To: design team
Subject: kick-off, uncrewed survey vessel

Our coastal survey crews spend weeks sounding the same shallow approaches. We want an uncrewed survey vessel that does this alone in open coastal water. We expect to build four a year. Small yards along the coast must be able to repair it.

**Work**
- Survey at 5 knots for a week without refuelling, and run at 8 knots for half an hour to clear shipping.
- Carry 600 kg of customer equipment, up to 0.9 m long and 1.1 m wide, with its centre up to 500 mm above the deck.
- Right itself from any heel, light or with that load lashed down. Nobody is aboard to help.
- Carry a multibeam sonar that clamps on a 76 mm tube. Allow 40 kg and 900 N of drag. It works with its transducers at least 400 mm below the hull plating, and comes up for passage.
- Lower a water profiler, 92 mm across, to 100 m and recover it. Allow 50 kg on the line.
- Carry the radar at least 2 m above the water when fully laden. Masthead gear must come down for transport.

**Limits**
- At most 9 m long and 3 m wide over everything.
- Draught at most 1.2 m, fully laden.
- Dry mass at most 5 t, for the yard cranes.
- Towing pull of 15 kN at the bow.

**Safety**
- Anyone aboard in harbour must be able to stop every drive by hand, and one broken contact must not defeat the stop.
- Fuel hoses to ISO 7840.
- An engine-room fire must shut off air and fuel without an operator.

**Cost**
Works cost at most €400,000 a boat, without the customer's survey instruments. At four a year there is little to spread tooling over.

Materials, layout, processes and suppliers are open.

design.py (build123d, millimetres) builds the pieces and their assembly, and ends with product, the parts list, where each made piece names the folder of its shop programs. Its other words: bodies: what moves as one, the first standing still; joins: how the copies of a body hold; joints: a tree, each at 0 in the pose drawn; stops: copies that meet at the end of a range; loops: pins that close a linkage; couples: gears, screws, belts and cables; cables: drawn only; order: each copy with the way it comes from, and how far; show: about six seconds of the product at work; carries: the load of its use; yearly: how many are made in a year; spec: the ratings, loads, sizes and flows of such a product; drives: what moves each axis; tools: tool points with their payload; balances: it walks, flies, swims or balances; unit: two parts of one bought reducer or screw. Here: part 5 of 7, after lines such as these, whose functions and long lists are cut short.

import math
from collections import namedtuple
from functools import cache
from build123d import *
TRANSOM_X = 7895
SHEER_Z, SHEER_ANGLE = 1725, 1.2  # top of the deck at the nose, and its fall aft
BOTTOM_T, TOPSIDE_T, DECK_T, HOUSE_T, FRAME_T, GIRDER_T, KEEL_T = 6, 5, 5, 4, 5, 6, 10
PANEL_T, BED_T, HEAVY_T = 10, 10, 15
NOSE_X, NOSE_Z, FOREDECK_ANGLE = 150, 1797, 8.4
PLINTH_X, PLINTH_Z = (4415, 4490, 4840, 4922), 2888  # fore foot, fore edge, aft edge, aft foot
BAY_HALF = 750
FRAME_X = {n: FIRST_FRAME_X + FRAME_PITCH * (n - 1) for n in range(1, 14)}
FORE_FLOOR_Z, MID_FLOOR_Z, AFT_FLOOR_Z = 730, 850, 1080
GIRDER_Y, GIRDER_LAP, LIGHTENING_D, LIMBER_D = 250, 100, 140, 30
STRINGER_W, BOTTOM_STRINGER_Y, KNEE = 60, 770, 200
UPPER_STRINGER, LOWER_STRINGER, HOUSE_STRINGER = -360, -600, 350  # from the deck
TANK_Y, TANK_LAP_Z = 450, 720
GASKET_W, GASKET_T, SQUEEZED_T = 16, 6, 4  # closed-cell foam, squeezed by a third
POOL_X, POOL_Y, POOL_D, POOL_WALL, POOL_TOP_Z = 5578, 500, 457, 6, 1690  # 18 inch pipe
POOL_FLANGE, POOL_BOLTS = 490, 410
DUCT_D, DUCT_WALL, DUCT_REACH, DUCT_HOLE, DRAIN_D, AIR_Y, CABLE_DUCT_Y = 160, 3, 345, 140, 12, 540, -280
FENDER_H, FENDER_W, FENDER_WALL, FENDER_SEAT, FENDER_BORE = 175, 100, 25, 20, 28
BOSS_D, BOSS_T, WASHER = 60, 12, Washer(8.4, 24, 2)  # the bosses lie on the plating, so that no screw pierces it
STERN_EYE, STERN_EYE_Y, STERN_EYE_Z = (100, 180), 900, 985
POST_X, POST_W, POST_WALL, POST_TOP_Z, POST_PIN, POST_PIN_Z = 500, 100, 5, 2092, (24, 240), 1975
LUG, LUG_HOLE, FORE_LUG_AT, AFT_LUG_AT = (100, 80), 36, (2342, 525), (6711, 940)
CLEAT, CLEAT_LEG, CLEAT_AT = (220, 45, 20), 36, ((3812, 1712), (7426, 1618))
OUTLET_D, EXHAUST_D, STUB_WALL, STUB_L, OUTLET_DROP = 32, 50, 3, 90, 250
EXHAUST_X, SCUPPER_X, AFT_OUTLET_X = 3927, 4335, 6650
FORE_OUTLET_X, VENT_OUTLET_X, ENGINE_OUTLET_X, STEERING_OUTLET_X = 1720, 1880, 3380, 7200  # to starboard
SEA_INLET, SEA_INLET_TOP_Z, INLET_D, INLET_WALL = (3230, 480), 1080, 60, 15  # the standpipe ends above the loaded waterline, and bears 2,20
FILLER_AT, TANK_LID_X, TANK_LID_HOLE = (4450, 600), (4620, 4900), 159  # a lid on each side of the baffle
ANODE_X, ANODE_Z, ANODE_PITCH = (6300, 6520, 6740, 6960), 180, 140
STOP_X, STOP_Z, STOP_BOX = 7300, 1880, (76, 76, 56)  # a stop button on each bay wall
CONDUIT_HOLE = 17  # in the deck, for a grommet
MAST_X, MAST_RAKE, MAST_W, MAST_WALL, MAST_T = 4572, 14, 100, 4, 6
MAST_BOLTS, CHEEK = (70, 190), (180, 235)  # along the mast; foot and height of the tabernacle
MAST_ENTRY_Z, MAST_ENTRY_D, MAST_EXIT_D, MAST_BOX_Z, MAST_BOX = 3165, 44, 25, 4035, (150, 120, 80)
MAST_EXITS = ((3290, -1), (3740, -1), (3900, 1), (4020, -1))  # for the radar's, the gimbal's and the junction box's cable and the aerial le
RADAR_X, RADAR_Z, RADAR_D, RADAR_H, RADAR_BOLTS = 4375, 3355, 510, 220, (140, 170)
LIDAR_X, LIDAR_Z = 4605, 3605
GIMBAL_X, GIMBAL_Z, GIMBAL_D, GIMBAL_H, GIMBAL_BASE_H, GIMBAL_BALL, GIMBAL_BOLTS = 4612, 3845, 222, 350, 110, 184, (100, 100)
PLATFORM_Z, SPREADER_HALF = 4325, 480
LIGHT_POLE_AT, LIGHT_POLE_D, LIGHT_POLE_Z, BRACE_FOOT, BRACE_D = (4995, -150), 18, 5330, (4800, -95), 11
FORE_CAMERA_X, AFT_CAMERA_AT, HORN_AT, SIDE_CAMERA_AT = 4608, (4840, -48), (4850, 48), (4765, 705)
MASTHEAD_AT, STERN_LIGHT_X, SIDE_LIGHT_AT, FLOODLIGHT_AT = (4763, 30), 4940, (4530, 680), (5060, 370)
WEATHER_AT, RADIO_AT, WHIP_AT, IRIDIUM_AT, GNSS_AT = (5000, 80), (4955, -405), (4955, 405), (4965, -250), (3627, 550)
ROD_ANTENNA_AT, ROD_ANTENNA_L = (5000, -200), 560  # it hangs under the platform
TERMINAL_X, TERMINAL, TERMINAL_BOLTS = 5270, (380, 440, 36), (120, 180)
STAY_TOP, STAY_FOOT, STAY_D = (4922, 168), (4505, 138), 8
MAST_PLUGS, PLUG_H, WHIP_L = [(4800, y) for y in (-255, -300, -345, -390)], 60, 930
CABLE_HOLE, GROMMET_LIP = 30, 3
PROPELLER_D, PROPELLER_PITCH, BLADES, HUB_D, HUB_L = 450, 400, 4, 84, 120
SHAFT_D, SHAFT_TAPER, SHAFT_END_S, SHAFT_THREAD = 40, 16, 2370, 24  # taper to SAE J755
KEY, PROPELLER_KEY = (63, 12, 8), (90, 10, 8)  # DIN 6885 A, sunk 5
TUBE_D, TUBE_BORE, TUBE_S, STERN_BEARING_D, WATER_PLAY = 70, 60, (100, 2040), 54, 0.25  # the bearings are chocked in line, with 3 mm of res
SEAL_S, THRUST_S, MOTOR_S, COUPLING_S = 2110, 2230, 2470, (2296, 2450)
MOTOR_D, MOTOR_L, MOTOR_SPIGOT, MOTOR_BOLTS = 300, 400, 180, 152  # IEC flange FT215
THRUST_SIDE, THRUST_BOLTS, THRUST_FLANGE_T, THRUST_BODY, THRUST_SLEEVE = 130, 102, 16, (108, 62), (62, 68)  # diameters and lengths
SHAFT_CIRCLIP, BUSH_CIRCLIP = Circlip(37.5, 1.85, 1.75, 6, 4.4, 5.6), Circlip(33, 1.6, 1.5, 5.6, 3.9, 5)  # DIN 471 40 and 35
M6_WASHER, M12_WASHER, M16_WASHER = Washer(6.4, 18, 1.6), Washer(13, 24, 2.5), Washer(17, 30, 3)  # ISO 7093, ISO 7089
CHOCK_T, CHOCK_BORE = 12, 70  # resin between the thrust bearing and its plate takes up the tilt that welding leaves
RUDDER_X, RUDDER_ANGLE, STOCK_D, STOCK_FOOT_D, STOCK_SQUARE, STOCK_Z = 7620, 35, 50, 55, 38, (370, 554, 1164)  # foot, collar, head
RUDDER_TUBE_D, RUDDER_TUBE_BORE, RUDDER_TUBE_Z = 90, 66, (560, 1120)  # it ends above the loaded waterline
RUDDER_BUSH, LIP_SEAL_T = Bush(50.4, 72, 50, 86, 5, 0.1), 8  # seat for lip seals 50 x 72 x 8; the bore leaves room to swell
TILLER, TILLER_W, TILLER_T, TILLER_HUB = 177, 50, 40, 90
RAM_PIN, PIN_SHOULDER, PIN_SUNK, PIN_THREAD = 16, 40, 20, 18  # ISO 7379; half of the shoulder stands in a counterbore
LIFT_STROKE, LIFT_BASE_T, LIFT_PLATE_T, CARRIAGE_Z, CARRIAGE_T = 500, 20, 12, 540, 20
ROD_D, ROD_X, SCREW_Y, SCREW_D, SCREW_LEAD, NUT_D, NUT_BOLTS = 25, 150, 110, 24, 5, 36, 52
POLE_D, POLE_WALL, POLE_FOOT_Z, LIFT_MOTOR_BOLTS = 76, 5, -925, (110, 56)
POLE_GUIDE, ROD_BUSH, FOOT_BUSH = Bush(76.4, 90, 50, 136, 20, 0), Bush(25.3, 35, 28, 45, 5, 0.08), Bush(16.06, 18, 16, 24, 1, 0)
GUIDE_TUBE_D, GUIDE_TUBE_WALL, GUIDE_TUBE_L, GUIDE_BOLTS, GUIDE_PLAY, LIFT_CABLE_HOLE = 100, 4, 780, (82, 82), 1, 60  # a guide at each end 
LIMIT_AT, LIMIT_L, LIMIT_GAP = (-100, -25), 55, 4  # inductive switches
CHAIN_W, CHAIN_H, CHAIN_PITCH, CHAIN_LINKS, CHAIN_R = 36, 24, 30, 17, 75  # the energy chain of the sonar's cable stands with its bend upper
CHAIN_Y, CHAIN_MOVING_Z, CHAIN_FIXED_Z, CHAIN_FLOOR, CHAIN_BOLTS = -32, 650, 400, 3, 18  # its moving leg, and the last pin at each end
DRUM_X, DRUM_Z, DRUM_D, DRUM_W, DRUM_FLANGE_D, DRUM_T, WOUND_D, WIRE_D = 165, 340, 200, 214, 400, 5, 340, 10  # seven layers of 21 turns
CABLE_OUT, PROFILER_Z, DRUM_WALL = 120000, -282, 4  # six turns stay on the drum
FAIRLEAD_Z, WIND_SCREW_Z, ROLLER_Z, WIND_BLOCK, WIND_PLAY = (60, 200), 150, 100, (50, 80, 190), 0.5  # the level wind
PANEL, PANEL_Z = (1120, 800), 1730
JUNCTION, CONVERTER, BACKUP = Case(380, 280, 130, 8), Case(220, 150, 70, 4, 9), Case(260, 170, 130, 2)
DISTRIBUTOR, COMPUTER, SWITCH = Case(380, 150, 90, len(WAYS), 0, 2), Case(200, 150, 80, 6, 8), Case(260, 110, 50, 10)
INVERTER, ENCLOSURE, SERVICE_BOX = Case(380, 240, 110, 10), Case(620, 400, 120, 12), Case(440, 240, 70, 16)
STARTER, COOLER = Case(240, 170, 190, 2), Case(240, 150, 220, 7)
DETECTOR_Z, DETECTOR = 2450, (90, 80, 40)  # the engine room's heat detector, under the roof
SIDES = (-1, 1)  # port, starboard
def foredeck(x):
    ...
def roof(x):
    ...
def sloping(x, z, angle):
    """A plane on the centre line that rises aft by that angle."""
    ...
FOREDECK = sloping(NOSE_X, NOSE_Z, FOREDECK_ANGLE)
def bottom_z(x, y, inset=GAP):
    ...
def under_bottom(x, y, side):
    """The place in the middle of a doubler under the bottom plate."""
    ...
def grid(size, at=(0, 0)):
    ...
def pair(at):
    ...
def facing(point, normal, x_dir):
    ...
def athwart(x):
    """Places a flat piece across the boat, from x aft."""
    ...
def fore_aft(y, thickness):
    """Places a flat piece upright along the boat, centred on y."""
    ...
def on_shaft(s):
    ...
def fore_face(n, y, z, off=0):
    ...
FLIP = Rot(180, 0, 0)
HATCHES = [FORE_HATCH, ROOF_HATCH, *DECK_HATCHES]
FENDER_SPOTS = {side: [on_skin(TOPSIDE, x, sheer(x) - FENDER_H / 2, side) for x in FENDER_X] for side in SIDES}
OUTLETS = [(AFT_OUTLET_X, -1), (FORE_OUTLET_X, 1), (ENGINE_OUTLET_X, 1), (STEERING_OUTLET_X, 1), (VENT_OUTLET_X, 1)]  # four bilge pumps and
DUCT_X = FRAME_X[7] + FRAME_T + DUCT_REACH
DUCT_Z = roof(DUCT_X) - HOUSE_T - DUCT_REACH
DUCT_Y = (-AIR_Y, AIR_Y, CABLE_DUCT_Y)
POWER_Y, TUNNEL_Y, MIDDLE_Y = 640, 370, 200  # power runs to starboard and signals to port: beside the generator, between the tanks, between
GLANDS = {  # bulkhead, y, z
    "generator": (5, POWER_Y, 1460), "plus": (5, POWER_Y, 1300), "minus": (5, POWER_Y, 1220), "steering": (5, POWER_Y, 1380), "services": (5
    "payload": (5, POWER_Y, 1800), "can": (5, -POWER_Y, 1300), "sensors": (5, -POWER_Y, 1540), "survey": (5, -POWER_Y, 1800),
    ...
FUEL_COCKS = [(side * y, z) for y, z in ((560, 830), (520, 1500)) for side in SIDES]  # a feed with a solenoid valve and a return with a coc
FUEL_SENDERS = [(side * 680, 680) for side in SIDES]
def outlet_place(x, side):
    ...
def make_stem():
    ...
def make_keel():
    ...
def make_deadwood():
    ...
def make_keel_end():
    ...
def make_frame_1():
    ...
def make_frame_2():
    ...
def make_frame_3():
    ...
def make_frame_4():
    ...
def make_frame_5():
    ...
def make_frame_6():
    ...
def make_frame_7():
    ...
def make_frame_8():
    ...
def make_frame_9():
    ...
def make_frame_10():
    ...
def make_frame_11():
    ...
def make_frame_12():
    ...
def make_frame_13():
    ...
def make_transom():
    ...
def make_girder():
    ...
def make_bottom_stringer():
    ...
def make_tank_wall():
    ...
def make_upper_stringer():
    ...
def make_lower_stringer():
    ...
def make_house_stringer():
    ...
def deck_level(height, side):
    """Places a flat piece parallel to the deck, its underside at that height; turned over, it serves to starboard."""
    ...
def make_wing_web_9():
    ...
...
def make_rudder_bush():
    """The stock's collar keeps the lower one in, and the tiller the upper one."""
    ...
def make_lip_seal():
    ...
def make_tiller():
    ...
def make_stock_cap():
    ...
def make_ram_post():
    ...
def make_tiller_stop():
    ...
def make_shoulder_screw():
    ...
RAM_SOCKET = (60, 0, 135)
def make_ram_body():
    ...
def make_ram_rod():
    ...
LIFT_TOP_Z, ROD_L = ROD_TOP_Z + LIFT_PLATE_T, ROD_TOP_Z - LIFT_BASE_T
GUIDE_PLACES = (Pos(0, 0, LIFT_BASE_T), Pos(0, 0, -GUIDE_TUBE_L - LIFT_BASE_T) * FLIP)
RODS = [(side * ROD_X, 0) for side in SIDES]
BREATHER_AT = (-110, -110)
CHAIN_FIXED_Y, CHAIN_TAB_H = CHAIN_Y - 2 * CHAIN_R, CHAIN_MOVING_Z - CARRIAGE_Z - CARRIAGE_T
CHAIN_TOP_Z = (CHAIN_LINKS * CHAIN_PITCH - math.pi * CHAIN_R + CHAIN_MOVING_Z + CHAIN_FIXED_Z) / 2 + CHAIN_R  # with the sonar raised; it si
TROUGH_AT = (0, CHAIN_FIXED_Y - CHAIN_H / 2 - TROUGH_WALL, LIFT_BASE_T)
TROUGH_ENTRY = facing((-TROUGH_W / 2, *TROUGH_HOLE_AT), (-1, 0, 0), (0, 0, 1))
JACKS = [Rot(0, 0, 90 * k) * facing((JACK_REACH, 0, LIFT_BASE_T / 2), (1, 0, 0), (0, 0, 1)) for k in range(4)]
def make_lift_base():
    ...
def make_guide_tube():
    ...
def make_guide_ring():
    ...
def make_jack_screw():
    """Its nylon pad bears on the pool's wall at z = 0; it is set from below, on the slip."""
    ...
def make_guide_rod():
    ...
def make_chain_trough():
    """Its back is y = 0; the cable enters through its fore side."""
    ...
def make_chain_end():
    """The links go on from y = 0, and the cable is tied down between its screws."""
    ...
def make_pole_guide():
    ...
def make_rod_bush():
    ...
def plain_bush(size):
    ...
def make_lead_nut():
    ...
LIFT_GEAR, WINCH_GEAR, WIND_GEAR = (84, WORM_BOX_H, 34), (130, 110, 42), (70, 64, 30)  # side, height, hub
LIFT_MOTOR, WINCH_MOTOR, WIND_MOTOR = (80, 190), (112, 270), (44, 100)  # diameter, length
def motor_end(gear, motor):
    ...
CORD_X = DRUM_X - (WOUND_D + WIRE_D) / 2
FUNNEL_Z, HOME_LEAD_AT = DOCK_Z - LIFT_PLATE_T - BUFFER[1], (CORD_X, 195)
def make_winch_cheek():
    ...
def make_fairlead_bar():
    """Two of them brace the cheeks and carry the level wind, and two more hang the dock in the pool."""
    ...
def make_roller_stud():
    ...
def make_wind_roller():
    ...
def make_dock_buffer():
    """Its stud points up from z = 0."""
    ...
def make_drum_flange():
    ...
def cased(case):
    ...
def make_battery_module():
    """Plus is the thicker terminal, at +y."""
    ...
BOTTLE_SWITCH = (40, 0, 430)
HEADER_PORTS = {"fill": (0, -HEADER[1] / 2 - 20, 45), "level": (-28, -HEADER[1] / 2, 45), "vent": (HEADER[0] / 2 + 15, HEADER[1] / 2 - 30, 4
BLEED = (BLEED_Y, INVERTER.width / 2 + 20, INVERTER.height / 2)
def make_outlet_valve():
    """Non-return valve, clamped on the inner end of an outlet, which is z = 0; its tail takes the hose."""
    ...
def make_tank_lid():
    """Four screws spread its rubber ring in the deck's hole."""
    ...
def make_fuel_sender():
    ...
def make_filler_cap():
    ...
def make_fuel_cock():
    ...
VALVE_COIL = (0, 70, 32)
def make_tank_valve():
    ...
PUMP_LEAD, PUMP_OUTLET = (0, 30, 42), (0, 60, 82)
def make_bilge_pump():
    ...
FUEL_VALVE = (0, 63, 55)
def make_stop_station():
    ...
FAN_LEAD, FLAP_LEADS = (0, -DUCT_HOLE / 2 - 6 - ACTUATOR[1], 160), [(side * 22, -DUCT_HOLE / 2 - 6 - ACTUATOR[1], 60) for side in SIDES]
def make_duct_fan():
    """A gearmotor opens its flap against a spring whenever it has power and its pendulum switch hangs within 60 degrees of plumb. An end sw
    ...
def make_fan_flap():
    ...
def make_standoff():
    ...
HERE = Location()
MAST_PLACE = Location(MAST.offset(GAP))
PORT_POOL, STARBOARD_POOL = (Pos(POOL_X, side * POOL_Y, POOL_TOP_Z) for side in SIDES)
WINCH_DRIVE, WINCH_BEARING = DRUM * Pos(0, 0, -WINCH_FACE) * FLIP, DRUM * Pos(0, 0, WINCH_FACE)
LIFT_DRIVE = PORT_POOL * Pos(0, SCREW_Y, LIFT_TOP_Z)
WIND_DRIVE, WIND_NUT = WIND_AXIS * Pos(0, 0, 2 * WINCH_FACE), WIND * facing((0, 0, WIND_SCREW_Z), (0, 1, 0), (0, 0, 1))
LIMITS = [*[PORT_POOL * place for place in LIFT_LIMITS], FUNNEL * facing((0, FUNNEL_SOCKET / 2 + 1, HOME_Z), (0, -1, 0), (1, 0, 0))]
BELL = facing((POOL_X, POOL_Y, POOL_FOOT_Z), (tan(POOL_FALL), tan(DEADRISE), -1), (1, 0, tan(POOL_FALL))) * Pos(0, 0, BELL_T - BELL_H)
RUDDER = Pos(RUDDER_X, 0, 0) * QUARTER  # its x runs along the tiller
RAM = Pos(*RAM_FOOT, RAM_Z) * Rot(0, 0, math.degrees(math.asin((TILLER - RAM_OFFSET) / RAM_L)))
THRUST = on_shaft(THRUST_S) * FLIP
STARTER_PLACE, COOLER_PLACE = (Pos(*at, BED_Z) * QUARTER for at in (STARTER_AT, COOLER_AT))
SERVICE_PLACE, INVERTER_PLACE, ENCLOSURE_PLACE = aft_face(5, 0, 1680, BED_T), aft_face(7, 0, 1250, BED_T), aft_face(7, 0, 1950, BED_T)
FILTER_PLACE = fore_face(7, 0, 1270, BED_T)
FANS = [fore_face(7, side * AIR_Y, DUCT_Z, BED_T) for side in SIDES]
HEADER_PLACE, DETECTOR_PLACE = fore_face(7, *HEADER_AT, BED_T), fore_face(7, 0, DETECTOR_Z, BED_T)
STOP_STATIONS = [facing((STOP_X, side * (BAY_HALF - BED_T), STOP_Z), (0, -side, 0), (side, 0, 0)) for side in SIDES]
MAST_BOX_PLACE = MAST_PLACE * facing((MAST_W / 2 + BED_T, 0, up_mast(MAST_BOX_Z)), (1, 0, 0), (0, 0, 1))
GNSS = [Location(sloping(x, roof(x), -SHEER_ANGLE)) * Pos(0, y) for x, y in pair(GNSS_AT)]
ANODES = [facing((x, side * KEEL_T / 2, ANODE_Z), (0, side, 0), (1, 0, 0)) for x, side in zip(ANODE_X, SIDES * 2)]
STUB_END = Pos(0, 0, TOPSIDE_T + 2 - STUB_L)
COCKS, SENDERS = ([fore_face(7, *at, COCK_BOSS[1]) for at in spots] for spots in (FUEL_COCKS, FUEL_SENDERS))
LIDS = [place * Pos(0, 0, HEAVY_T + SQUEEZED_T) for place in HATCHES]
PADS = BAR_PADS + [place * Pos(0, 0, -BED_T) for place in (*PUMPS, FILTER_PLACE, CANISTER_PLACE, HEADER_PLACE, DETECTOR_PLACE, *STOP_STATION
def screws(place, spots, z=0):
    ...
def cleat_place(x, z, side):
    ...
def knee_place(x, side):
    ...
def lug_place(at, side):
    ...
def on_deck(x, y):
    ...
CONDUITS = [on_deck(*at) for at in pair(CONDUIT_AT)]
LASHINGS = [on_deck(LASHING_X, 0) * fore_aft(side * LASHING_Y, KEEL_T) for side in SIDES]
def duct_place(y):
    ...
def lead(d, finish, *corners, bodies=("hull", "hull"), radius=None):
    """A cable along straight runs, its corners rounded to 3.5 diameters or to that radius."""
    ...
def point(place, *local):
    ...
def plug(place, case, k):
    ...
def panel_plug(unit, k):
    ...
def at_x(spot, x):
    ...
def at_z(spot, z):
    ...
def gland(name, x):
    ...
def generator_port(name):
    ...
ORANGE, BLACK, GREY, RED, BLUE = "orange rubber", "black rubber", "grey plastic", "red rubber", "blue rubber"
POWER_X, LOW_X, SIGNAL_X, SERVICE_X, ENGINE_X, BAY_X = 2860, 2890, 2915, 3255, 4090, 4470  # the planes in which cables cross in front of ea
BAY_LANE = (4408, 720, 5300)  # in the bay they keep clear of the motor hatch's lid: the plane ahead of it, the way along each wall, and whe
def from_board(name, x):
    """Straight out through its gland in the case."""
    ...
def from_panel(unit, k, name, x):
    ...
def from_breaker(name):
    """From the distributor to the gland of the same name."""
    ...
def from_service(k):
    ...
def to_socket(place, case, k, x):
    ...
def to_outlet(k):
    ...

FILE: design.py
def drive_cables():
    def inverter(k, x=BAY_X):
        return to_socket(INVERTER_PLACE, INVERTER, k, x)

    def to_motor(d, finish, k, end):
        return lead(d, finish, inverter(k)[1], at_z(end, inverter(k)[1].Z), end)

    motor, ram = on_shaft(MOTOR_S), [point(RAM, RAM_SOCKET[0], side * 20, RAM_SOCKET[2]) for side in SIDES]
    stubs = [point(motor, side * 60, MOTOR_D / 2 + 25, 110) for side in SIDES]
    cooler = [plug(COOLER_PLACE, COOLER, k) for k in range(COOLER.sockets)]
    jog, barb, (pump, stern_pump) = FRAME_X[9] - 150, point(on_shaft(0), *BARB), (point(place, *PUMP_LEAD) for place in PUMPS[2:])
    shelf_way = Vector(stern_pump.X + 120, -80, GLANDS["stern pump aft"][2])
    return [
        lead(16, ORANGE, *from_panel("junction", 0, "generator", POWER_X), gland("generator", generator_port("power").X), at_z(generator_port("power"), GLANDS["generator"][2]), generator_port("power")),
        *[lead(16, ORANGE, *from_panel("junction", 2 - k, pole, POWER_X), gland(pole, ENGINE_X), gland(f"{pole} aft", ENGINE_X), gland(f"{pole} aft", BAY_X), *inverter(6 + k)) for k, pole in enumerate(("plus", "minus"))],
        *[to_motor(16, ORANGE, 3 + k, point(motor, 40 - 40 * k, *MOTOR_BOX[1:])) for k in range(3)],
        to_motor(8, BLACK, 2, point(motor, 72, *MOTOR_BOX[1:])),
        lead(10, BLACK, *from_panel("control", 2, "can", SIGNAL_X), gland("can", ENGINE_X), gland("can aft", ENGINE_X), gland("can aft", BAY_X), *inverter(0)),
        lead(10, BLACK, inverter(1)[1], inverter(1, BAY_X - 60)[0], gland("ram can", BAY_X + 100), gland("ram can", ram[0].X), at_z(ram[0], GLANDS["ram can"][2]), ram[0], bodies=("hull", "ram")),
        lead(14, RED, *from_panel("converter 12", 1, "steering", LOW_X), gland("steering", ENGINE_X), gland("steering aft", ENGINE_X), gland("steering aft", jog - 300), gland("ram power", jog),
             gland("ram power", ram[1].X), ram[1], bodies=("hull", "ram")),
        lead(10, RED, *from_service(13), gland("pump aft", SERVICE_X + 400), gland("pump aft", BAY_X + 60), (BAY_X + 60, TUNNEL_Y - 90, 1000), at_z(pump, 1000), pump),
        lead(10, RED, *from_service(14), gland("stern pump", SERVICE_X + 200), gland("stern pump", jog - 300), gland("stern pump aft", jog), gland("stern pump aft", stern_pump.X + 20),
             shelf_way, at_z(shelf_way, 980), at_z(stern_pump, 900), stern_pump),
        lead(16, BLUE, cooler[3], at_z(cooler[3], GLANDS["coolant out"][2]), gland("coolant out", 3560), gland("coolant out", BAY_X - 50), *inverter(9, BAY_X - 50)),
        to_motor(16, BLUE, 8, stubs[1]),
        lead(16, BLACK, cooler[5], at_z(cooler[5], 1220), (3585, cooler[5].Y, 1220), gland("flush", 3585), gland("flush", jog - 200), at_z(barb, GLANDS["flush"][2] - 120), barb),
        lead(16, BLUE, stubs[0], at_z(stubs[0], GLANDS["coolant back"][2]), gland("coolant back", BAY_X), gland("coolant back", 3560), at_z(cooler[4], GLANDS["coolant back"][2]), cooler[4])]

def engine_room_lines():
    def down_to(end, z):
        return at_z(end, z), end

    def bilge(pump, outlet, z, *between):
        """It rises in a loop above its outlet."""
        start = point(PUMPS[pump], *PUMP_OUTLET)
        return lead(32, GREY, start, at_z(start, z), *between, *to_outlet(outlet))

    def alarm(name, k, x):
        """From the safety board through the bulkhead, and aft along the port side."""
        shift = Vector(0, *FOURFOLD[k])
        return *from_board(name, SIGNAL_X - 60), *[gland("alarms", at) + shift for at in (SIGNAL_X - 60, x)]

    cooler = [plug(COOLER_PLACE, COOLER, k) for k in range(COOLER.sockets)]
    seacock, starter = Vector(*SEA_INLET, SEA_INLET_TOP_Z + 240), [plug(STARTER_PLACE, STARTER, k) for k in range(STARTER.sockets)]
    header, bleed = {name: point(HEADER_PLACE, *at) for name, at in HEADER_PORTS.items()}, point(INVERTER_PLACE, *BLEED)
    flaps, bottle = [[point(fan, *at) for at in FLAP_LEADS] for fan in FANS], point(Pos(*BOTTLE_AT, BED_Z), *BOTTLE_SWITCH)
    detector, coils = [point(DETECTOR_PLACE, side * 20, -DETECTOR[1] / 2, 20) for side in SIDES], [point(place, *VALVE_COIL) for place in COCKS[:2]]
    lock = [Vector(WATERLOCK_AT[0], WATERLOCK_AT[1] + side * 100, BED_Z + 230) for side in SIDES]
    exhaust, loop_z = outlet_place(EXHAUST_X, -1) * STUB_END, 1950
    elbow, (cocks, senders) = point(exhaust, 0, 0, -330), ([point(place, 0, 0, 70) for place in places] for places in (COCKS, SENDERS))
    returns = [generator_port(f"{side} return") for side in ("port", "starboard")]
    return [
        lead(14, RED, *from_breaker("services"), gland("services", SERVICE_X), *from_service(12)[::-1]),
        lead(14, BLUE, *from_panel("switch", 9, "sensors", SIGNAL_X), gland("sensors", SERVICE_X), *from_service(0)[::-1]),
        lead(8, BLACK, *from_service(11), *down_to(generator_port("control"), 1500)),
        lead(8, RED, *from_service(10), *down_to(cooler[1], 1400)),
        lead(8, RED, *from_service(7), *down_to(point(PUMPS[1], *PUMP_LEAD), 1300)),
        *[lead(6, RED, *from_service(k), (3500, side * 420, 2060), *down_to(point(fan, *FAN_LEAD), 2060)) for k, side, fan in zip((1, 9), SIDES, FANS)],
        *[lead(10, BLACK, *from_panel("gnss", k, name, SIGNAL_X), gland(name, SERVICE_X + 100), *down_to(point(place, 0, 0, -14), 2400))  # coaxial
          for k, name, place in zip((2, 3), ("port gnss", "starboard gnss"), GNSS)],
        *[lead(6, BLACK, *from_service(k), (3500, side * 420, 1680), *down_to(at_x(sender, ENGINE_X - 20), 1680), sender) for k, side, sender in zip((2, 8), SIDES, senders)],
        lead(10, GREY, *from_board("engine", SIGNAL_X), gland("engine", SIGNAL_X), gland("engine", 3500), *down_to(generator_port("run"), GLANDS["engine"][2])),
        lead(6, RED, generator_port("valve"), at_z(generator_port("valve"), 1420), *down_to(point(FILTER_PLACE, *FUEL_VALVE), 1420)),
        *[lead(6, RED, generator_port(f"{side} tank"), at_z(generator_port(f"{side} tank"), z), *down_to(coil, z)) for side, coil, z in zip(("port", "starboard"), coils, (1445, 1345))],
        *[lead(14, finish, pole, at_z(pole, z), *down_to(generator_port(f"starter {name}"), z))  # single cores of 35 mm2
          for pole, name, finish, z in zip(starter, ("plus", "minus"), (RED, BLACK), (1405, 1370))],
        lead(6, RED, *alarm("fire", 0, detector[1].X), *down_to(detector[1], 2000)),
        lead(6, RED, detector[0], at_z(detector[0], 2000), *down_to(bottle, 2000)),
        lead(6, GREY, *alarm("flaps", 1, flaps[0][1].X), *down_to(flaps[0][1], 2040)),
        lead(6, GREY, flaps[0][0], at_z(flaps[0][0], 2090), *down_to(flaps[1][1], 2090)),
        lead(16, BLUE, header["fill"], at_z(header["fill"], 1590), *down_to(cooler[6], 1490)),  # it falls all the way to the pump's inlet
        lead(10, BLUE, bleed, at_z(bleed, GLANDS["bleed"][2]), gland("bleed", ENGINE_X), Vector(header["vent"].X, 60, header["vent"].Z), header["vent"]),
        lead(6, BLACK, *from_service(15), *down_to(header["level"], 1640)),
        lead(25, BLACK, seacock, at_z(seacock, 1440), *down_to(cooler[2], 1440)),
        lead(25, BLACK, cooler[0], at_z(cooler[0], generator_port("sea").Z), generator_port("sea")),
        lead(50, BLACK, generator_port("exhaust"), *down_to(lock[1], generator_port("exhaust").Z)),
        lead(50, BLACK, lock[0], at_z(lock[0], loop_z), at_z(elbow, loop_z), elbow, exhaust.position),
        # All fuel hose is fire-resistant, to ISO 7840 A1.
        *[lead(12, BLACK, cock, at_x(cock, ENGINE_X - 30), (ENGINE_X, cock.Y, FILTER_PLACE.position.Z - 30), point(FILTER_PLACE, -side * 160, 0, 70), point(FILTER_PLACE, -side * 45, 0, 70)) for side, cock in zip(SIDES, cocks)],
        lead(12, BLACK, point(FILTER_PLACE, 0, 0, 110), *down_to(generator_port("fuel"), FILTER_PLACE.position.Z)),
        *[lead(12, BLACK, port, at_z(port, cock.Z), at_x(cock, 4030), cock) for port, cock in zip(returns, cocks[2:])],
        *[lead(10, BLACK, point(place, 0, 0, -14), *down_to(at_x(at_z(place.position, bottom_z(FRAME_X[7], y) + 15), FRAME_X[7] + 60), z)) for place, (y, z) in zip(COCKS, FUEL_COCKS[:2])],  # weighted pick-ups, clamped on before the valves go in
        bilge(0, 1, 950, (FORE_OUTLET_X, -60, 1100), (FORE_OUTLET_X, -60, 1800), at_z(to_outlet(1)[0], 1800)),
        bilge(1, 2, 1250, (ENGINE_OUTLET_X, -50, 1500), (ENGINE_OUTLET_X, -50, 1850), at_z(to_outlet(2)[0], 1850)),
        bilge(2, 0, 1000, (BAY_X, -MIDDLE_Y, 1000), (AFT_OUTLET_X - 100, -MIDDLE_Y, 1200), (AFT_OUTLET_X, -MIDDLE_Y, 1540), (AFT_OUTLET_X, -560, 1540)),
        bilge(3, 3, 1520, (STEERING_OUTLET_X, 600, 1520))]


def bay_cables():
    plane_x, wall_y, end_x = BAY_LANE

    def enclosure(k):
        return to_socket(ENCLOSURE_PLACE, ENCLOSURE, k, plane_x)

    def along_wall(k, side):
        z = 1715 + 18 * (k % 4)
        return *enclosure(k)[::-1], (plane_x, side * wall_y, z), (end_x, side * wall_y, z)

    def to_button(name, x, conduit, station):
        """Four cores, under the deck all the way, and then up the conduit."""
        stern = gland(f"{name} stern", FRAME_X[12] + 100)
        return lead(10, GREY, *from_board(name, x), gland(name, x), gland(name, ENGINE_X + 40), gland(f"{name} aft", ENGINE_X + 40), gland(f"{name} aft", FRAME_X[8] + 60),
                    at_x(stern, FRAME_X[9] - 100), stern, point(conduit, 0, 0, stern.Z - conduit.position.Z), point(station, 0, -STOP_BOX[1] / 2, STOP_BOX[2] / 2))

    lift, winch, wind = (point(place, *motor_end(*sizes)) for place, *sizes in ((LIFT_DRIVE, LIFT_GEAR, LIFT_MOTOR), (WINCH_DRIVE, WINCH_GEAR, WINCH_MOTOR), (WIND_DRIVE, WIND_GEAR, WIND_MOTOR)))
    slip_ring, pole = point(WINCH_DRIVE, 0, 0, WINCH_GEAR[1] + 55), point(PORT_POOL, 0, 0, POLE_FOOT_Z)
    entry, drum = PORT_POOL * Pos(*TROUGH_AT) * TROUGH_ENTRY, point(STARBOARD_POOL, CORD_X, 0, DRUM_Z)
    chain = [point(PORT_POOL, 0, y, z) for y, z in ((CHAIN_FIXED_Y, CHAIN_FIXED_Z), (CHAIN_FIXED_Y, CHAIN_TOP_Z), (CHAIN_Y, CHAIN_TOP_Z), (CHAIN_Y, CHAIN_MOVING_Z))]
    raised, lowered, home = (point(place, 0, 0, -LIMIT_L) for place in LIMITS)
    breather, riser = point(PORT_POOL, *BREATHER_AT, 70), point(STARBOARD_POOL, *HOME_LEAD_AT, 70)
    return [
        lead(14, RED, *from_breaker("payload"), gland("payload aft", plane_x), *enclosure(9)),
        *[lead(12, finish, *from_breaker(name), gland(f"{name} aft", plane_x), *enclosure(k)) for k, name, finish in ((10, "drives plus", RED), (11, "drives minus", BLACK))],  # single cores of 25 mm2
        lead(10, BLUE, *from_panel("survey", 2, "survey", SIGNAL_X), gland("survey aft", plane_x), *enclosure(0)),
        *[to_button(*run) for run in zip(("port stop", "starboard stop"), (POWER_X - 25, POWER_X - 40), CONDUITS, STOP_STATIONS)],
        lead(10, BLACK, *along_wall(1, -1), point(entry, 0, 0, 90), at_z(chain[0], entry.position.Z), chain[0]),
        *[lead(d, finish, *chain, bodies=("hull", "carriage"), radius=CHAIN_R)
          for d, finish in ((10, BLACK), (CHAIN_H, DARK))],
        lead(10, BLACK, chain[-1], chain[-1] - Vector(0, 0, 42), at_z(pole, chain[-1].Z - 80), pole, bodies=("carriage", "carriage")),
        lead(14, BLACK, *along_wall(2, -1), at_x(lift + Vector(0, 100, 0), end_x), lift + Vector(0, 100, 0), lift),
        lead(6, GREY, *along_wall(3, -1), (end_x, breather.Y, raised.Z + 70), at_z(raised, raised.Z + 70), raised),
        lead(6, GREY, *along_wall(4, -1), breather, at_z(breather, lowered.Z - 50), at_z(lowered, lowered.Z - 50), lowered),
        lead(6, GREY, *along_wall(5, 1), (end_x + 30, riser.Y - 25, riser.Z), riser, at_z(riser, home.Z), home),
        lead(6, BLACK, *along_wall(6, 1), (end_x, wind.Y, wind.Z + 25), at_z(wind, wind.Z + 25), wind),
        lead(8, BLUE, *along_wall(7, 1), (end_x, slip_ring.Y - 90, 1900), slip_ring + Vector(0, -90, 0), slip_ring),
        lead(16, BLACK, *along_wall(8, 1), at_x(winch, end_x), winch),
        lead(WIRE_D, BLACK, drum, at_z(drum, POOL_TOP_Z + ROLLER_Z)),
        lead(WIRE_D, BLACK, at_z(drum, POOL_TOP_Z + ROLLER_Z), at_z(drum, POOL_TOP_Z + PROFILER_Z), bodies=("hull", "profiler"))]


def mast_cables():
    def duct(name, dy=0, dz=0):
        """Square through a gland in the bulkhead, then up the duct."""
        way = gland(name, FRAME_X[7] + 35) + Vector(0, dy, dz)
        return at_x(way, 4080), way, Vector(4660, way.Y, DUCT_Z + 4660 - FRAME_X[7] + (way.Z - DUCT_Z) / 2)

    def inside(z, u, v):
        return point(MAST_PLACE, u, v, up_mast(z))

    def trunk(k, name, offset, ends):
        """Power and Ethernet in one jacket, with a plug on the plinth."""
        (u, w), top = offset, Vector(*MAST_PLUGS[k + 1], PLINTH_Z)
        before, low, high = duct(f"{name} aft")
        entry, (z, way) = point(MAST_PLACE, u, 0, up_mast(MAST_ENTRY_Z) + w), MAST_EXITS[k]
        lane = 22 - 12 * k
        return [lead(16, BLACK, *from_panel("mast", 2 + k, name, SIGNAL_X - 30), gland(name, 3850), before - Vector(60, 0, 0), low, high, at_z(top, high.Z), at_z(top, PLINTH_Z - 14)),
                lead(16, BLACK, at_z(top, PLINTH_Z + PLUG_H), at_z(top, 3040 + 14 * k), (4735 + 4 * k, -290 - 14 * k, 3130 + 12 * k),
                     entry + Vector(0, -150, 0), entry + Vector(0, lane, 0), inside(z, -way * 14, 0), *ends)]

    def aerial(k, unit, port, spot, offset):
        """Coaxial from its radio to its antenna; the three share the innermost plug."""
        (u, w), shift, z = offset, Vector(0, *FOURFOLD[k]), MAST_EXITS[3][0]
        top, stud, side = Vector(*MAST_PLUGS[0], PLINTH_Z) + Vector(*FOURFOLD[k]), Vector(*spot, PLATFORM_Z - 14), math.copysign(1, spot[1])
        before, low, high = duct("aerials aft", *FOURFOLD[k])
        entry = point(MAST_PLACE, u, 0, up_mast(MAST_ENTRY_Z) + w)
        return [lead(6, BLACK, panel_plug(unit, port), at_x(panel_plug(unit, port), SIGNAL_X), *[gland("aerials", x) + shift for x in (SIGNAL_X, SERVICE_X)], before, low, high, at_z(top, high.Z), at_z(top, PLINTH_Z - 14)),
                lead(6, BLACK, at_z(top, PLINTH_Z + PLUG_H), at_z(top, 3030), (4735, top.Y - 15, 3120), entry + Vector(0, -150, 0), entry + Vector(0, -28, 0),
                     *[inside(z, across_mast, 0) + shift for across_mast in (10, -80)], inside(z + 20, -80, side * 80), inside(z + 90, 0, side * 110), at_z(stud, PLATFORM_Z - 70), stud)]

    def to_box(k, start, *between):
        side = -1 if (between[-1] if between else start).Y <= 0 else 1
        end = point(MAST_BOX_PLACE, 36 - 18 * k, -side * MAST_BOX[1] / 2, 40)
        return lead(6, BLACK, start, *between, end + Vector(0, side * 50, 0), end)

    def hanging(at, k):
        stud = Vector(*at, PLATFORM_Z - 14)
        return to_box(k, stud, at_z(stud, PLATFORM_Z - 60))

    def slot(z, y):
        return inside(z, MAST_W / 2 + 28, y)

    def up_to_box(y, *corners):
        return lead(6, BLACK, *corners, slot(GIMBAL_Z + 40, y), point(MAST_BOX_PLACE, -MAST_BOX[0] / 2, -y, 18))

    radar, gimbal = Vector(RADAR_X + 25, 0, RADAR_Z), Vector(GIMBAL_X + 25, 0, GIMBAL_Z)
    exits = [inside(z, way * 110, 0) for z, way in MAST_EXITS]
    light, lidar = Vector(LIGHT_POLE_AT[0] + 22, LIGHT_POLE_AT[1], LIGHT_POLE_Z - 8), Vector(LIDAR_X, 0, LIDAR_Z - 14)
    camera, horn, stern = Vector(*AFT_CAMERA_AT, RADAR_Z + 8), Vector(*HORN_AT, RADAR_Z - 14), Vector(STERN_LIGHT_X, 0, LIDAR_Z + 8)
    flood = [Vector(*at, PLATFORM_Z + 8) for at in pair(FLOODLIGHT_AT)]
    spare = Vector(LIGHT_POLE_AT[0] + 45, LIGHT_POLE_AT[1], PLATFORM_Z)
    rod, rod_way = Vector(*ROD_ANTENNA_AT, PLATFORM_Z + 8), spare + Vector(-7, 0, 0)
    cables = [
        *trunk(0, "radar", (-9, -5), [exits[0], at_z(radar, RADAR_Z - 66), radar]),
        *trunk(1, "gimbal", (9, -5), [exits[1], at_z(gimbal, GIMBAL_Z - 80), gimbal]),
        *trunk(2, "mast", (0, 10), [inside(MAST_EXITS[2][0], 105, 0), point(MAST_BOX_PLACE, -MAST_BOX[0] / 2, 0, 45)]),
        *aerial(0, "radio", 2, RADIO_AT, (0, -15.5)), *aerial(1, "iridium", 2, IRIDIUM_AT, (-13.5, 8)), *aerial(2, "radio", 3, WHIP_AT, (13.5, 8)),
        hanging((FORE_CAMERA_X, 0), 4), hanging(MASTHEAD_AT, 4), hanging(WEATHER_AT, 0),
        to_box(1, Vector(TERMINAL_X, 50, PLATFORM_Z), Vector(TERMINAL_X, 50, PLATFORM_Z - 60)),
        to_box(0, light, at_z(light, PLATFORM_Z + 200), at_z(spare, PLATFORM_Z + 60), at_z(spare, PLATFORM_Z - 60)),
        *[to_box(1 + (at.Y > 0), at, at_z(at, PLATFORM_Z + 32), (spare.X, math.copysign(spare.Y, at.Y) * 1.04, PLATFORM_Z + 32), Vector(spare.X, math.copysign(spare.Y, at.Y) * 1.04, PLATFORM_Z - 60)) for at in flood],
        to_box(3, rod, at_z(rod, PLATFORM_Z + 50), at_z(rod_way, PLATFORM_Z + 50), at_z(rod_way, PLATFORM_Z - 60)),
        up_to_box(-32, lidar, at_z(lidar, LIDAR_Z - 42), inside(LIDAR_Z - 70, -60, -68), inside(LIDAR_Z - 70, 45, -68), slot(LIDAR_Z - 45, -32)),
        up_to_box(-20, camera, at_z(camera, RADAR_Z + 60), slot(LIDAR_Z - 80, -20)),
        up_to_box(20, stern, at_z(stern, LIDAR_Z + 60), slot(GIMBAL_Z - 70, 20)),
        up_to_box(32, horn, at_z(horn, RADAR_Z - 50), slot(RADAR_Z - 35, 32))]
    cables += [lead(STAY_D, GREY, (*top, PLATFORM_Z - MAST_T), (*foot, PLINTH_Z)) for top, foot in zip(pair(STAY_TOP), pair(STAY_FOOT))]  # the mast's wire stays, without their eyes
    for k, at in enumerate(pair(SIDE_CAMERA_AT) + pair(SIDE_LIGHT_AT)):
        stud, (before, low, high) = Vector(*at, PLINTH_Z - 14), duct("plinth", *FOURFOLD[k])
        web = [Vector(SIDE_CAMERA_AT[0] + 4 * k - 8, y, PLINTH_Z - 110) for y in (200, -140)] if at[1] > 0 else [Vector(4730, -430, high.Z)]
        cables.append(lead(6, BLACK, stud, at_z(stud, PLINTH_Z - 110), *web, high, low, before, (3500, -200, 2000), *from_service(3 + k)[::-1]))
    return cables


# ================================================================ assembly
if __name__ == "__main__":
    girder, bottom_stringer, tank_wall, bay_wall = make_girder(), make_bottom_stringer(), make_tank_wall(), make_bay_wall()
    upper_stringer, lower_stringer, house_stringer, shelf = make_upper_stringer(), make_lower_stringer(), make_house_stringer(), make_sheer_shelf()
    wing_webs = {9: make_wing_web_9(), 10: make_wing_web_10(), 11: make_wing_web_11(), 12: make_wing_web_12()}
    cheek, duct, pool_flange, pad, boss = make_tabernacle_cheek(), make_duct(), make_pool_flange(), make_pad(), make_fender_boss()
    outlet, wide_stub, roof_rail, stanchion, lug, stern_eye, cleat = make_outlet(), make_wide_stub(), make_roof_rail(), make_stanchion(), make_lifting_lug(), make_stern_eye(), make_cleat()
    hatch_frame, hatch_gasket, hatch_cover, spreader_gusset = make_hatch_frame(), make_hatch_gasket(), make_hatch_cover(), make_spreader_gusset()
    camera, signal_light, floodlight, gnss, ball, collar = make_fixed_camera(), make_signal_light(), make_floodlight(), make_gnss_antenna(), make_day_ball(), make_staff_collar()
    shaft_key, anode, rudder_bush, lip_seal, tiller_stop, shoulder_screw = key(KEY), make_anode(), make_rudder_bush(), make_lip_seal(), make_tiller_stop(), make_shoulder_screw()
    guide_rod, rod_bush, winch_cheek, drum_flange = make_guide_rod(), make_rod_bush(), make_winch_cheek(), make_drum_flange()
    module, computer, converter, pump, fan, stop_button = make_battery_module(), cased(COMPUTER), cased(CONVERTER), make_bilge_pump(), make_duct_fan(), make_stop_station()
    single_gland, fuel_cock, filler_cap, standoff, mast_nut = make_gland(), make_fuel_cock(), make_filler_cap(), make_standoff(), lock_nut(16)
    pour_cover, fore_brace, aft_brace, scupper, air_coaming, hatch_coaming = make_pour_cover(), make_fore_lug_brace(), make_aft_lug_brace(), make_scupper(), make_air_coaming(), make_hatch_coaming()
    outlet_valve, tank_lid, sender, flap, fourfold_gland, connector = make_outlet_valve(), make_tank_lid(), make_fuel_sender(), make_fan_flap(), make_fourfold_gland(), make_mast_connector()
    chocking, jack, limit_switch, lead_nut, roller_stud, roller, buffer = make_chocking(), make_jack_screw(), make_limit_switch(), make_lead_nut(), make_roller_stud(), make_wind_roller(), make_dock_buffer()
    screw, ring, clip, fairlead, rudder_doubler = cache(cap_screw), cache(washer), cache(circlip), make_fairlead_bar(), make_rudder_doubler()
    sole, fore_lug_web, aft_lug_web = make_keel_sole(), make_fore_lug_web(), make_aft_lug_web()
    fore_knee, aft_knee, stern_knee = make_fore_cleat_knee(), make_aft_cleat_knee(), make_stern_knee()
    hatch_spacer, fan_gasket, cock_boss, sleeve, stern_bearing, pole_guide = make_hatch_spacer(), make_fan_gasket(), make_cock_boss(), make_mast_sleeve(), make_stern_bearing(), make_pole_guide()
    lashing_rail, conduit, chain_end, tank_valve, board_gland = make_lashing_rail(), make_stop_conduit(), make_chain_end(), make_tank_valve(), make_board_gland()
    exit_grommet, platform_grommet, conduit_grommet = grommet(MAST_EXIT_D, MAST_WALL), grommet(CABLE_HOLE, MAST_T), grommet(CONDUIT_HOLE, DECK_T)
    FILLERS = [on_deck(*at) for at in pair(FILLER_AT)]
    THRUST_BOLT_PLACES, MOTOR_BOLT_PLACES = screws(THRUST, grid((THRUST_BOLTS, THRUST_BOLTS)), THRUST_FLANGE_T), screws(on_shaft(MOTOR_S) * FLIP, grid((MOTOR_BOLTS, MOTOR_BOLTS)), HEAVY_T)
    ON_GUIDES = [at for place in GUIDE_PLACES for at in screws(PORT_POOL * place, grid(GUIDE_BOLTS), POLE_GUIDE.flange_t)]
    ON_CHEEKS = {side: [facing(mast_bolt(z), (0, side, 0), (1, 0, 0)) * Pos(0, 0, CHEEK_Y + KEEL_T / 2) for z in MAST_BOLTS] for side in SIDES}
    assembly = Compound(children=[
        fore_aft(0, KEEL_T) * make_keel(),  # Keel-1
        fore_aft(0, KEEL_T) * make_stem(),  # Stem-1
        fore_aft(0, KEEL_T) * make_deadwood(),  # Deadwood-1
        fore_aft(0, KEEL_T) * make_keel_end(),  # Keel end-1
        athwart(FRAME_X[1]) * make_frame_1(),  # Bulkhead 1-1
        athwart(FRAME_X[2]) * make_frame_2(),  # Frame 2-1
        athwart(FRAME_X[3]) * make_frame_3(),  # Frame 3-1
        athwart(FRAME_X[4]) * make_frame_4(),  # Frame 4-1
        athwart(FRAME_X[5]) * make_frame_5(),  # Bulkhead 5-1
        athwart(FRAME_X[6]) * make_frame_6(),  # Frame 6-1
        athwart(FRAME_X[7]) * make_frame_7(),  # Bulkhead 7-1
        athwart(FRAME_X[8]) * make_frame_8(),  # Frame 8-1
        athwart(FRAME_X[9]) * make_frame_9(),  # Frame 9-1
        athwart(FRAME_X[10]) * make_frame_10(),  # Frame 10-1
        athwart(FRAME_X[11]) * make_frame_11(),  # Frame 11-1

        athwart(FRAME_X[12]) * make_frame_12(),  # Bulkhead 12-1
        athwart(FRAME_X[13]) * make_frame_13(),  # Frame 13-1
        athwart(TRANSOM_X) * make_transom(),  # Transom-1
        *[fore_aft(side * GIRDER_Y, GIRDER_T) * girder for side in SIDES],  # Girder
        *[fore_aft(side * BOTTOM_STRINGER_Y, FRAME_T) * bottom_stringer for side in SIDES],  # Bottom stringer
        *[fore_aft(side * (TANK_Y + FRAME_T / 2), FRAME_T) * tank_wall for side in SIDES],  # Tank wall
        *[deck_level(UPPER_STRINGER, side) * upper_stringer for side in SIDES],  # Upper stringer
        *[deck_level(LOWER_STRINGER, side) * lower_stringer for side in SIDES],  # Lower stringer
        *[deck_level(HOUSE_STRINGER, side) * house_stringer for side in SIDES],  # House stringer
        Pos(0, 0, FORE_FLOOR_Z) * make_battery_tray(),  # Battery tray-1
        Pos(0, 0, FORE_FLOOR_Z) * make_engine_bed(),  # Engine bed-1
        fore_face(5, 0, PANEL_Z) * make_electronics_panel(),  # Electronics panel-1
        on_shaft(THRUST_S + CHOCK_T) * make_thrust_plate(),  # Thrust plate-1
        on_shaft(MOTOR_S - HEAVY_T) * make_motor_plate(),  # Motor plate-1
        Pos(0, 0, AFT_FLOOR_Z) * make_steering_shelf(),  # Steering shelf-1
        on_shaft(TUBE_S[0]) * make_stern_tube(),  # Stern tube-1
        RUDDER * make_rudder_tube(),  # Rudder tube-1
        Pos(*RAM_FOOT, STEERING_Z) * make_ram_post(),  # Ram post-1
        *[place * tiller_stop for place in STOPS],  # Tiller stop
        *[place * pad for place in PADS],  # Pad
        *[fore_face(7, *at) * cock_boss for at in FUEL_COCKS + FUEL_SENDERS],  # Cock boss
        HERE * make_port_bow_bottom(),  # Port bow bottom-1
        HERE * make_port_aft_bottom(),  # Port aft bottom-1
        HERE * make_starboard_bow_bottom(),  # Starboard bow bottom-1
        HERE * make_starboard_aft_bottom(),  # Starboard aft bottom-1
        HERE * make_port_keel_cheek(),  # Port keel cheek-1
        HERE * make_starboard_keel_cheek(),  # Starboard keel cheek-1
        *[place * sole for place in (HERE, Pos(0, 0, KEEL_T) * FLIP)],  # Keel sole
        HERE * make_ballast(),  # Ballast-1
        *[place * pour_cover for side in SIDES for place in pour_holes(side)],  # Pour cover
        *[fore_aft(side * STERN_EYE_Y, GIRDER_T) * stern_knee for side in SIDES],  # Stern knee
        *[under_bottom(RUDDER_X, 0, side) * Rot(0, 0, 90 * (1 + side)) * rudder_doubler for side in SIDES],  # Rudder doubler
        under_bottom(*SEA_INLET, 1) * make_inlet_doubler(),  # Inlet doubler-1
        HERE * make_port_bow_topside(),  # Port bow topside-1
        HERE * make_port_aft_topside(),  # Port aft topside-1
        HERE * make_starboard_bow_topside(),  # Starboard bow topside-1
        HERE * make_starboard_aft_topside(),  # Starboard aft topside-1
        *[spot * Pos(0, 0, TOPSIDE_T) * boss for side in SIDES for spot in FENDER_SPOTS[side]],  # Fender boss
        *[outlet_place(*at) * STUB_END * outlet for at in OUTLETS],  # Bilge outlet
        outlet_place(EXHAUST_X, -1) * STUB_END * wide_stub,  # Exhaust outlet-1
        *[scupper_place(side) * scupper for side in SIDES],  # Scupper
        *[place * Pos(0, 0, -STUB_L / 2) * wide_stub for place in FILLERS],  # Filler neck
        Pos(*SEA_INLET, SEA_INLET_Z) * make_sea_inlet(),  # Sea inlet-1
        Pos(POOL_X, -POOL_Y, POOL_FOOT_Z) * make_port_moon_pool(),  # Port moon pool-1
        Pos(POOL_X, POOL_Y, POOL_FOOT_Z) * make_starboard_moon_pool(),  # Starboard moon pool-1
        BELL * make_bellmouth(),  # Bellmouth-1
        *[place * Pos(0, 0, -HEAVY_T) * pool_flange for place in (PORT_POOL, STARBOARD_POOL)],  # Pool flange
        *[deck_level(-DECK_T, side) * shelf for side in SIDES],  # Sheer shelf
        deck_level(-DECK_T, -1) * make_main_deck(),  # Main deck-1
        *[handed(FRAME_X[9], side) * wing_webs[9] for side in SIDES],  # Wing web 9
        *[handed(FRAME_X[10], side) * wing_webs[10] for side in SIDES],  # Wing web 10
        *[handed(FRAME_X[11], side) * wing_webs[11] for side in SIDES],  # Wing web 11
        *[handed(FRAME_X[12], side) * wing_webs[12] for side in SIDES],  # Wing web 12
        *[handed(FORE_WEB_X, side) * fore_lug_web for side in SIDES],  # Fore lug web
        *[handed(AFT_WEB_X, side) * aft_lug_web for side in SIDES],  # Aft lug web
        *[fore_aft(y, GIRDER_T) * fore_brace for _, y in pair(FORE_LUG_AT)],  # Fore lug brace
        *[fore_aft(y, GIRDER_T) * aft_brace for _, y in pair(AFT_LUG_AT)],  # Aft lug brace
        *[knee_place(x, side) * fore_knee for side in SIDES for x in FORE_KNEE_X],  # Fore cleat knee
        *[knee_place(x, side) * aft_knee for side in SIDES for x in AFT_KNEE_X],  # Aft cleat knee
        *[fore_aft(side * (BAY_HALF + HOUSE_T / 2), HOUSE_T) * bay_wall for side in SIDES],  # Bay wall
        HERE * make_port_bow_house_side(),  # Port bow house side-1
        HERE * make_port_aft_house_side(),  # Port aft house side-1
        HERE * make_starboard_bow_house_side(),  # Starboard bow house side-1
        HERE * make_starboard_aft_house_side(),  # Starboard aft house side-1
        Location(FOREDECK.offset(-HOUSE_T)) * make_foredeck(),  # Foredeck-1
        HERE * make_roof(),  # Roof-1
        HERE * make_port_wing_top(),  # Port wing top-1
        HERE * make_starboard_wing_top(),  # Starboard wing top-1
        *[duct_place(y) * duct for y in DUCT_Y],  # Duct
        *[Location(sloping(DUCT_X, roof(DUCT_X), -SHEER_ANGLE)) * Pos(0, side * AIR_Y) * air_coaming for side in SIDES],  # Air coaming
        HERE * make_plinth(),  # Plinth-1
        *[fore_aft(side * CHEEK_Y, KEEL_T) * cheek for side in SIDES],  # Tabernacle cheek
        HERE * make_port_fore_rail(),  # Port fore rail-1
        HERE * make_starboard_fore_rail(),  # Starboard fore rail-1
        *[stanchion_place(side) * stanchion for side in SIDES],  # Stanchion
        *[roof_rail_place(side) * roof_rail for side in SIDES],  # Roof rail
        Pos(POST_X, 0, POST_TOP_Z - POST_L) * make_bow_post(),  # Bow post-1
        Pos(POST_X, 0, POST_TOP_Z) * make_post_cap(),  # Post cap-1
        Location(sloping(POST_X, foredeck(POST_X), FOREDECK_ANGLE)) * make_post_doubler(),  # Post doubler-1
        Pos(POST_X, POST_PIN[1] / 2, POST_PIN_Z) * Rot(90, 0, 0) * make_post_pin(),  # Post pin-1
        *[lug_place(at, side) * lug for at in (FORE_LUG_AT, AFT_LUG_AT) for side in SIDES],  # Lifting lug
        *[Pos(TRANSOM_X + FRAME_T, 0, STERN_EYE_Z) * fore_aft(side * STERN_EYE_Y, KEEL_T) * stern_eye for side in SIDES],  # Stern eye
        *[cleat_place(*at, side) * cleat for side in SIDES for at in CLEAT_AT],  # Cleat
        *[place * lashing_rail for place in LASHINGS],  # Lashing rail
        *[place * conduit for place in CONDUITS],  # Stop conduit
        *[place * hatch_frame for place in HATCHES],  # Hatch frame
        *[place * Pos(0, 0, HEAVY_T) * hatch_gasket for place in HATCHES],  # Hatch gasket
        *[place * Pos(0, 0, HEAVY_T) * hatch_spacer for place in HATCHES],  # Hatch spacer
        *[place * hatch_coaming for place in LIDS],  # Hatch coaming
        *[place * hatch_cover for place in LIDS],  # Hatch cover
        *[at * screw(8, 20) for place in HATCHES for at in screws(place, hatch_screws(), HEAVY_T + SQUEEZED_T + DECK_T)],  # Hatch screw
        HERE * make_port_nose_fender(),  # Port nose fender-1
        HERE * make_port_bow_fender(),  # Port bow fender-1
        HERE * make_port_side_fender(),  # Port side fender-1
        HERE * make_starboard_nose_fender(),  # Starboard nose fender-1
        HERE * make_starboard_bow_fender(),  # Starboard bow fender-1
        HERE * make_starboard_side_fender(),  # Starboard side fender-1
        *[spot * Pos(0, 0, TOPSIDE_T + FENDER_SEAT) * ring(WASHER) for side in SIDES for spot in FENDER_SPOTS[side]],  # Fender washer
        *[spot * Pos(0, 0, TOPSIDE_T + FENDER_SEAT + WASHER.thickness) * screw(8, 20) for side in SIDES for spot in FENDER_SPOTS[side]],  # Fender screw
        *[place * ring(WASHER) for place in NOSE_BOLTS],  # Nose washer
        NOSE_BOLTS[0] * Pos(0, 0, WASHER.thickness) * screw(8, 120),  # Nose bolt-1
        NOSE_BOLTS[1] * Pos(0, 0, WASHER.thickness) * lock_nut(8),  # Nose nut-1
        *[place * anode for place in ANODES],  # Anode
        *[at * screw(8, 20) for place in ANODES for at in screws(place, [(side * ANODE_PITCH / 2, 0) for side in SIDES], 10)],  # Anode screw
        on_shaft(0) * make_propeller_shaft(),  # Propeller shaft-1
        on_shaft(0) * make_propeller(),  # Propeller-1
        on_shaft(-HUB_L / 2) * FLIP * make_propeller_nut(),  # Propeller nut-1
        on_shaft(0) * key_seat(SHAFT_D - 3, 0, 5) * key(PROPELLER_KEY),  # Propeller key-1
        *[on_shaft(0) * key_seat(SHAFT_D, s, 5) * shaft_key for s in (SHAFT_KEY_S, MOTOR_KEY_S)],  # Shaft key
        *[on_shaft(s) * clip(SHAFT_CIRCLIP) for s in CIRCLIP_S],  # Shaft circlip
        *[on_shaft(s) * stern_bearing for s in STERN_BEARING_S],  # Stern bearing
        *[on_shaft(s) * chocking for s in STERN_BEARING_S],  # Chocking
        on_shaft(0) * make_seal_bellows(),  # Seal bellows-1
        on_shaft(SEAL_S) * make_seal_rotor(),  # Seal rotor-1
        on_shaft(THRUST_S) * make_thrust_chock(),  # Thrust chock-1
        THRUST * make_thrust_bearing_housing(),  # Thrust bearing housing-1
        THRUST * make_thrust_bearing_outer_ring(),  # Thrust bearing outer ring-1
        THRUST * make_thrust_bearing_inner_ring(),  # Thrust bearing inner ring-1
        *[at * ring(M12_WASHER) for at in THRUST_BOLT_PLACES + MOTOR_BOLT_PLACES],  # Drive washer
        *[at * Pos(0, 0, M12_WASHER.thickness) * screw(12, 50) for at in THRUST_BOLT_PLACES],  # Thrust screw
        on_shaft(sum(COUPLING_S) / 2) * make_coupling(),  # Coupling-1
        on_shaft(MOTOR_S) * make_motor_stator(),  # Motor stator-1
        on_shaft(MOTOR_S) * make_motor_rotor(),  # Motor rotor-1
        *[at * Pos(0, 0, M12_WASHER.thickness) * screw(12, 35) for at in MOTOR_BOLT_PLACES],  # Motor screw
        Pos(RUDDER_X, 0, 0) * fore_aft(0, KEEL_T) * make_rudder_blade(),  # Rudder blade-1
        RUDDER * make_rudder_stock(),  # Rudder stock-1
        *[place * rudder_bush for place in (RUDDER * Pos(0, 0, RUDDER_TUBE_Z[0]) * FLIP, RUDDER * Pos(0, 0, RUDDER_TUBE_Z[1]))],  # Rudder bush
        *[RUDDER * Pos(0, 0, RUDDER_TUBE_Z[1] - RUDDER_SEATS[1] + k * LIP_SEAL_T) * lip_seal for k in range(2)],  # Lip seal
        RUDDER * Pos(0, 0, TILLER_Z) * make_tiller(),  # Tiller-1
        RUDDER * Pos(0, 0, RAM_Z) * make_stock_cap(),  # Stock cap-1
        RUDDER * Pos(0, 0, RAM_Z + CAP_T) * screw(10, 25),  # Stock screw-1
        RAM * make_ram_body(),  # Ram body-1
        RAM * make_ram_rod(),  # Ram rod-1
        *[place * Pos(0, 0, -PIN_SUNK) * shoulder_screw for place in (RAM, RUDDER * Pos(TILLER, 0, RAM_Z))],  # Ram pin
        PORT_POOL * make_lift_base(),  # Lift base-1
        PORT_POOL * Pos(0, 0, -GUIDE_TUBE_L) * make_guide_tube(),  # Guide tube-1
        PORT_POOL * GUIDE_PLACES[1] * FLIP * make_guide_ring(),  # Guide ring-1
        *[PORT_POOL * GUIDE_PLACES[1] * FLIP * place * jack for place in JACKS],  # Jack screw
        *[PORT_POOL * place * pole_guide for place in GUIDE_PLACES],  # Pole guide
        *[at * ring(M6_WASHER) for at in ON_GUIDES],  # Guide washer
        *[at * Pos(0, 0, M6_WASHER.thickness) * screw(6, 35) for at in ON_GUIDES],  # Guide screw
        PORT_POOL * Pos(0, SCREW_Y, LIFT_BASE_T) * plain_bush(FOOT_BUSH),  # Foot bush-1
        *[place * guide_rod for place in screws(PORT_POOL, RODS, LIFT_BASE_T)],  # Guide rod
        *[at * screw(10, 35) for at in screws(PORT_POOL * FLIP, RODS) + screws(PORT_POOL, grid((POOL_BOLTS, POOL_BOLTS)), LIFT_BASE_T)],  # Lift base screw
        *[at * screw(10, 25) for at in screws(PORT_POOL, RODS, LIFT_TOP_Z)],  # Rod screw
        PORT_POOL * Pos(*TROUGH_AT) * make_chain_trough(),  # Chain trough-1
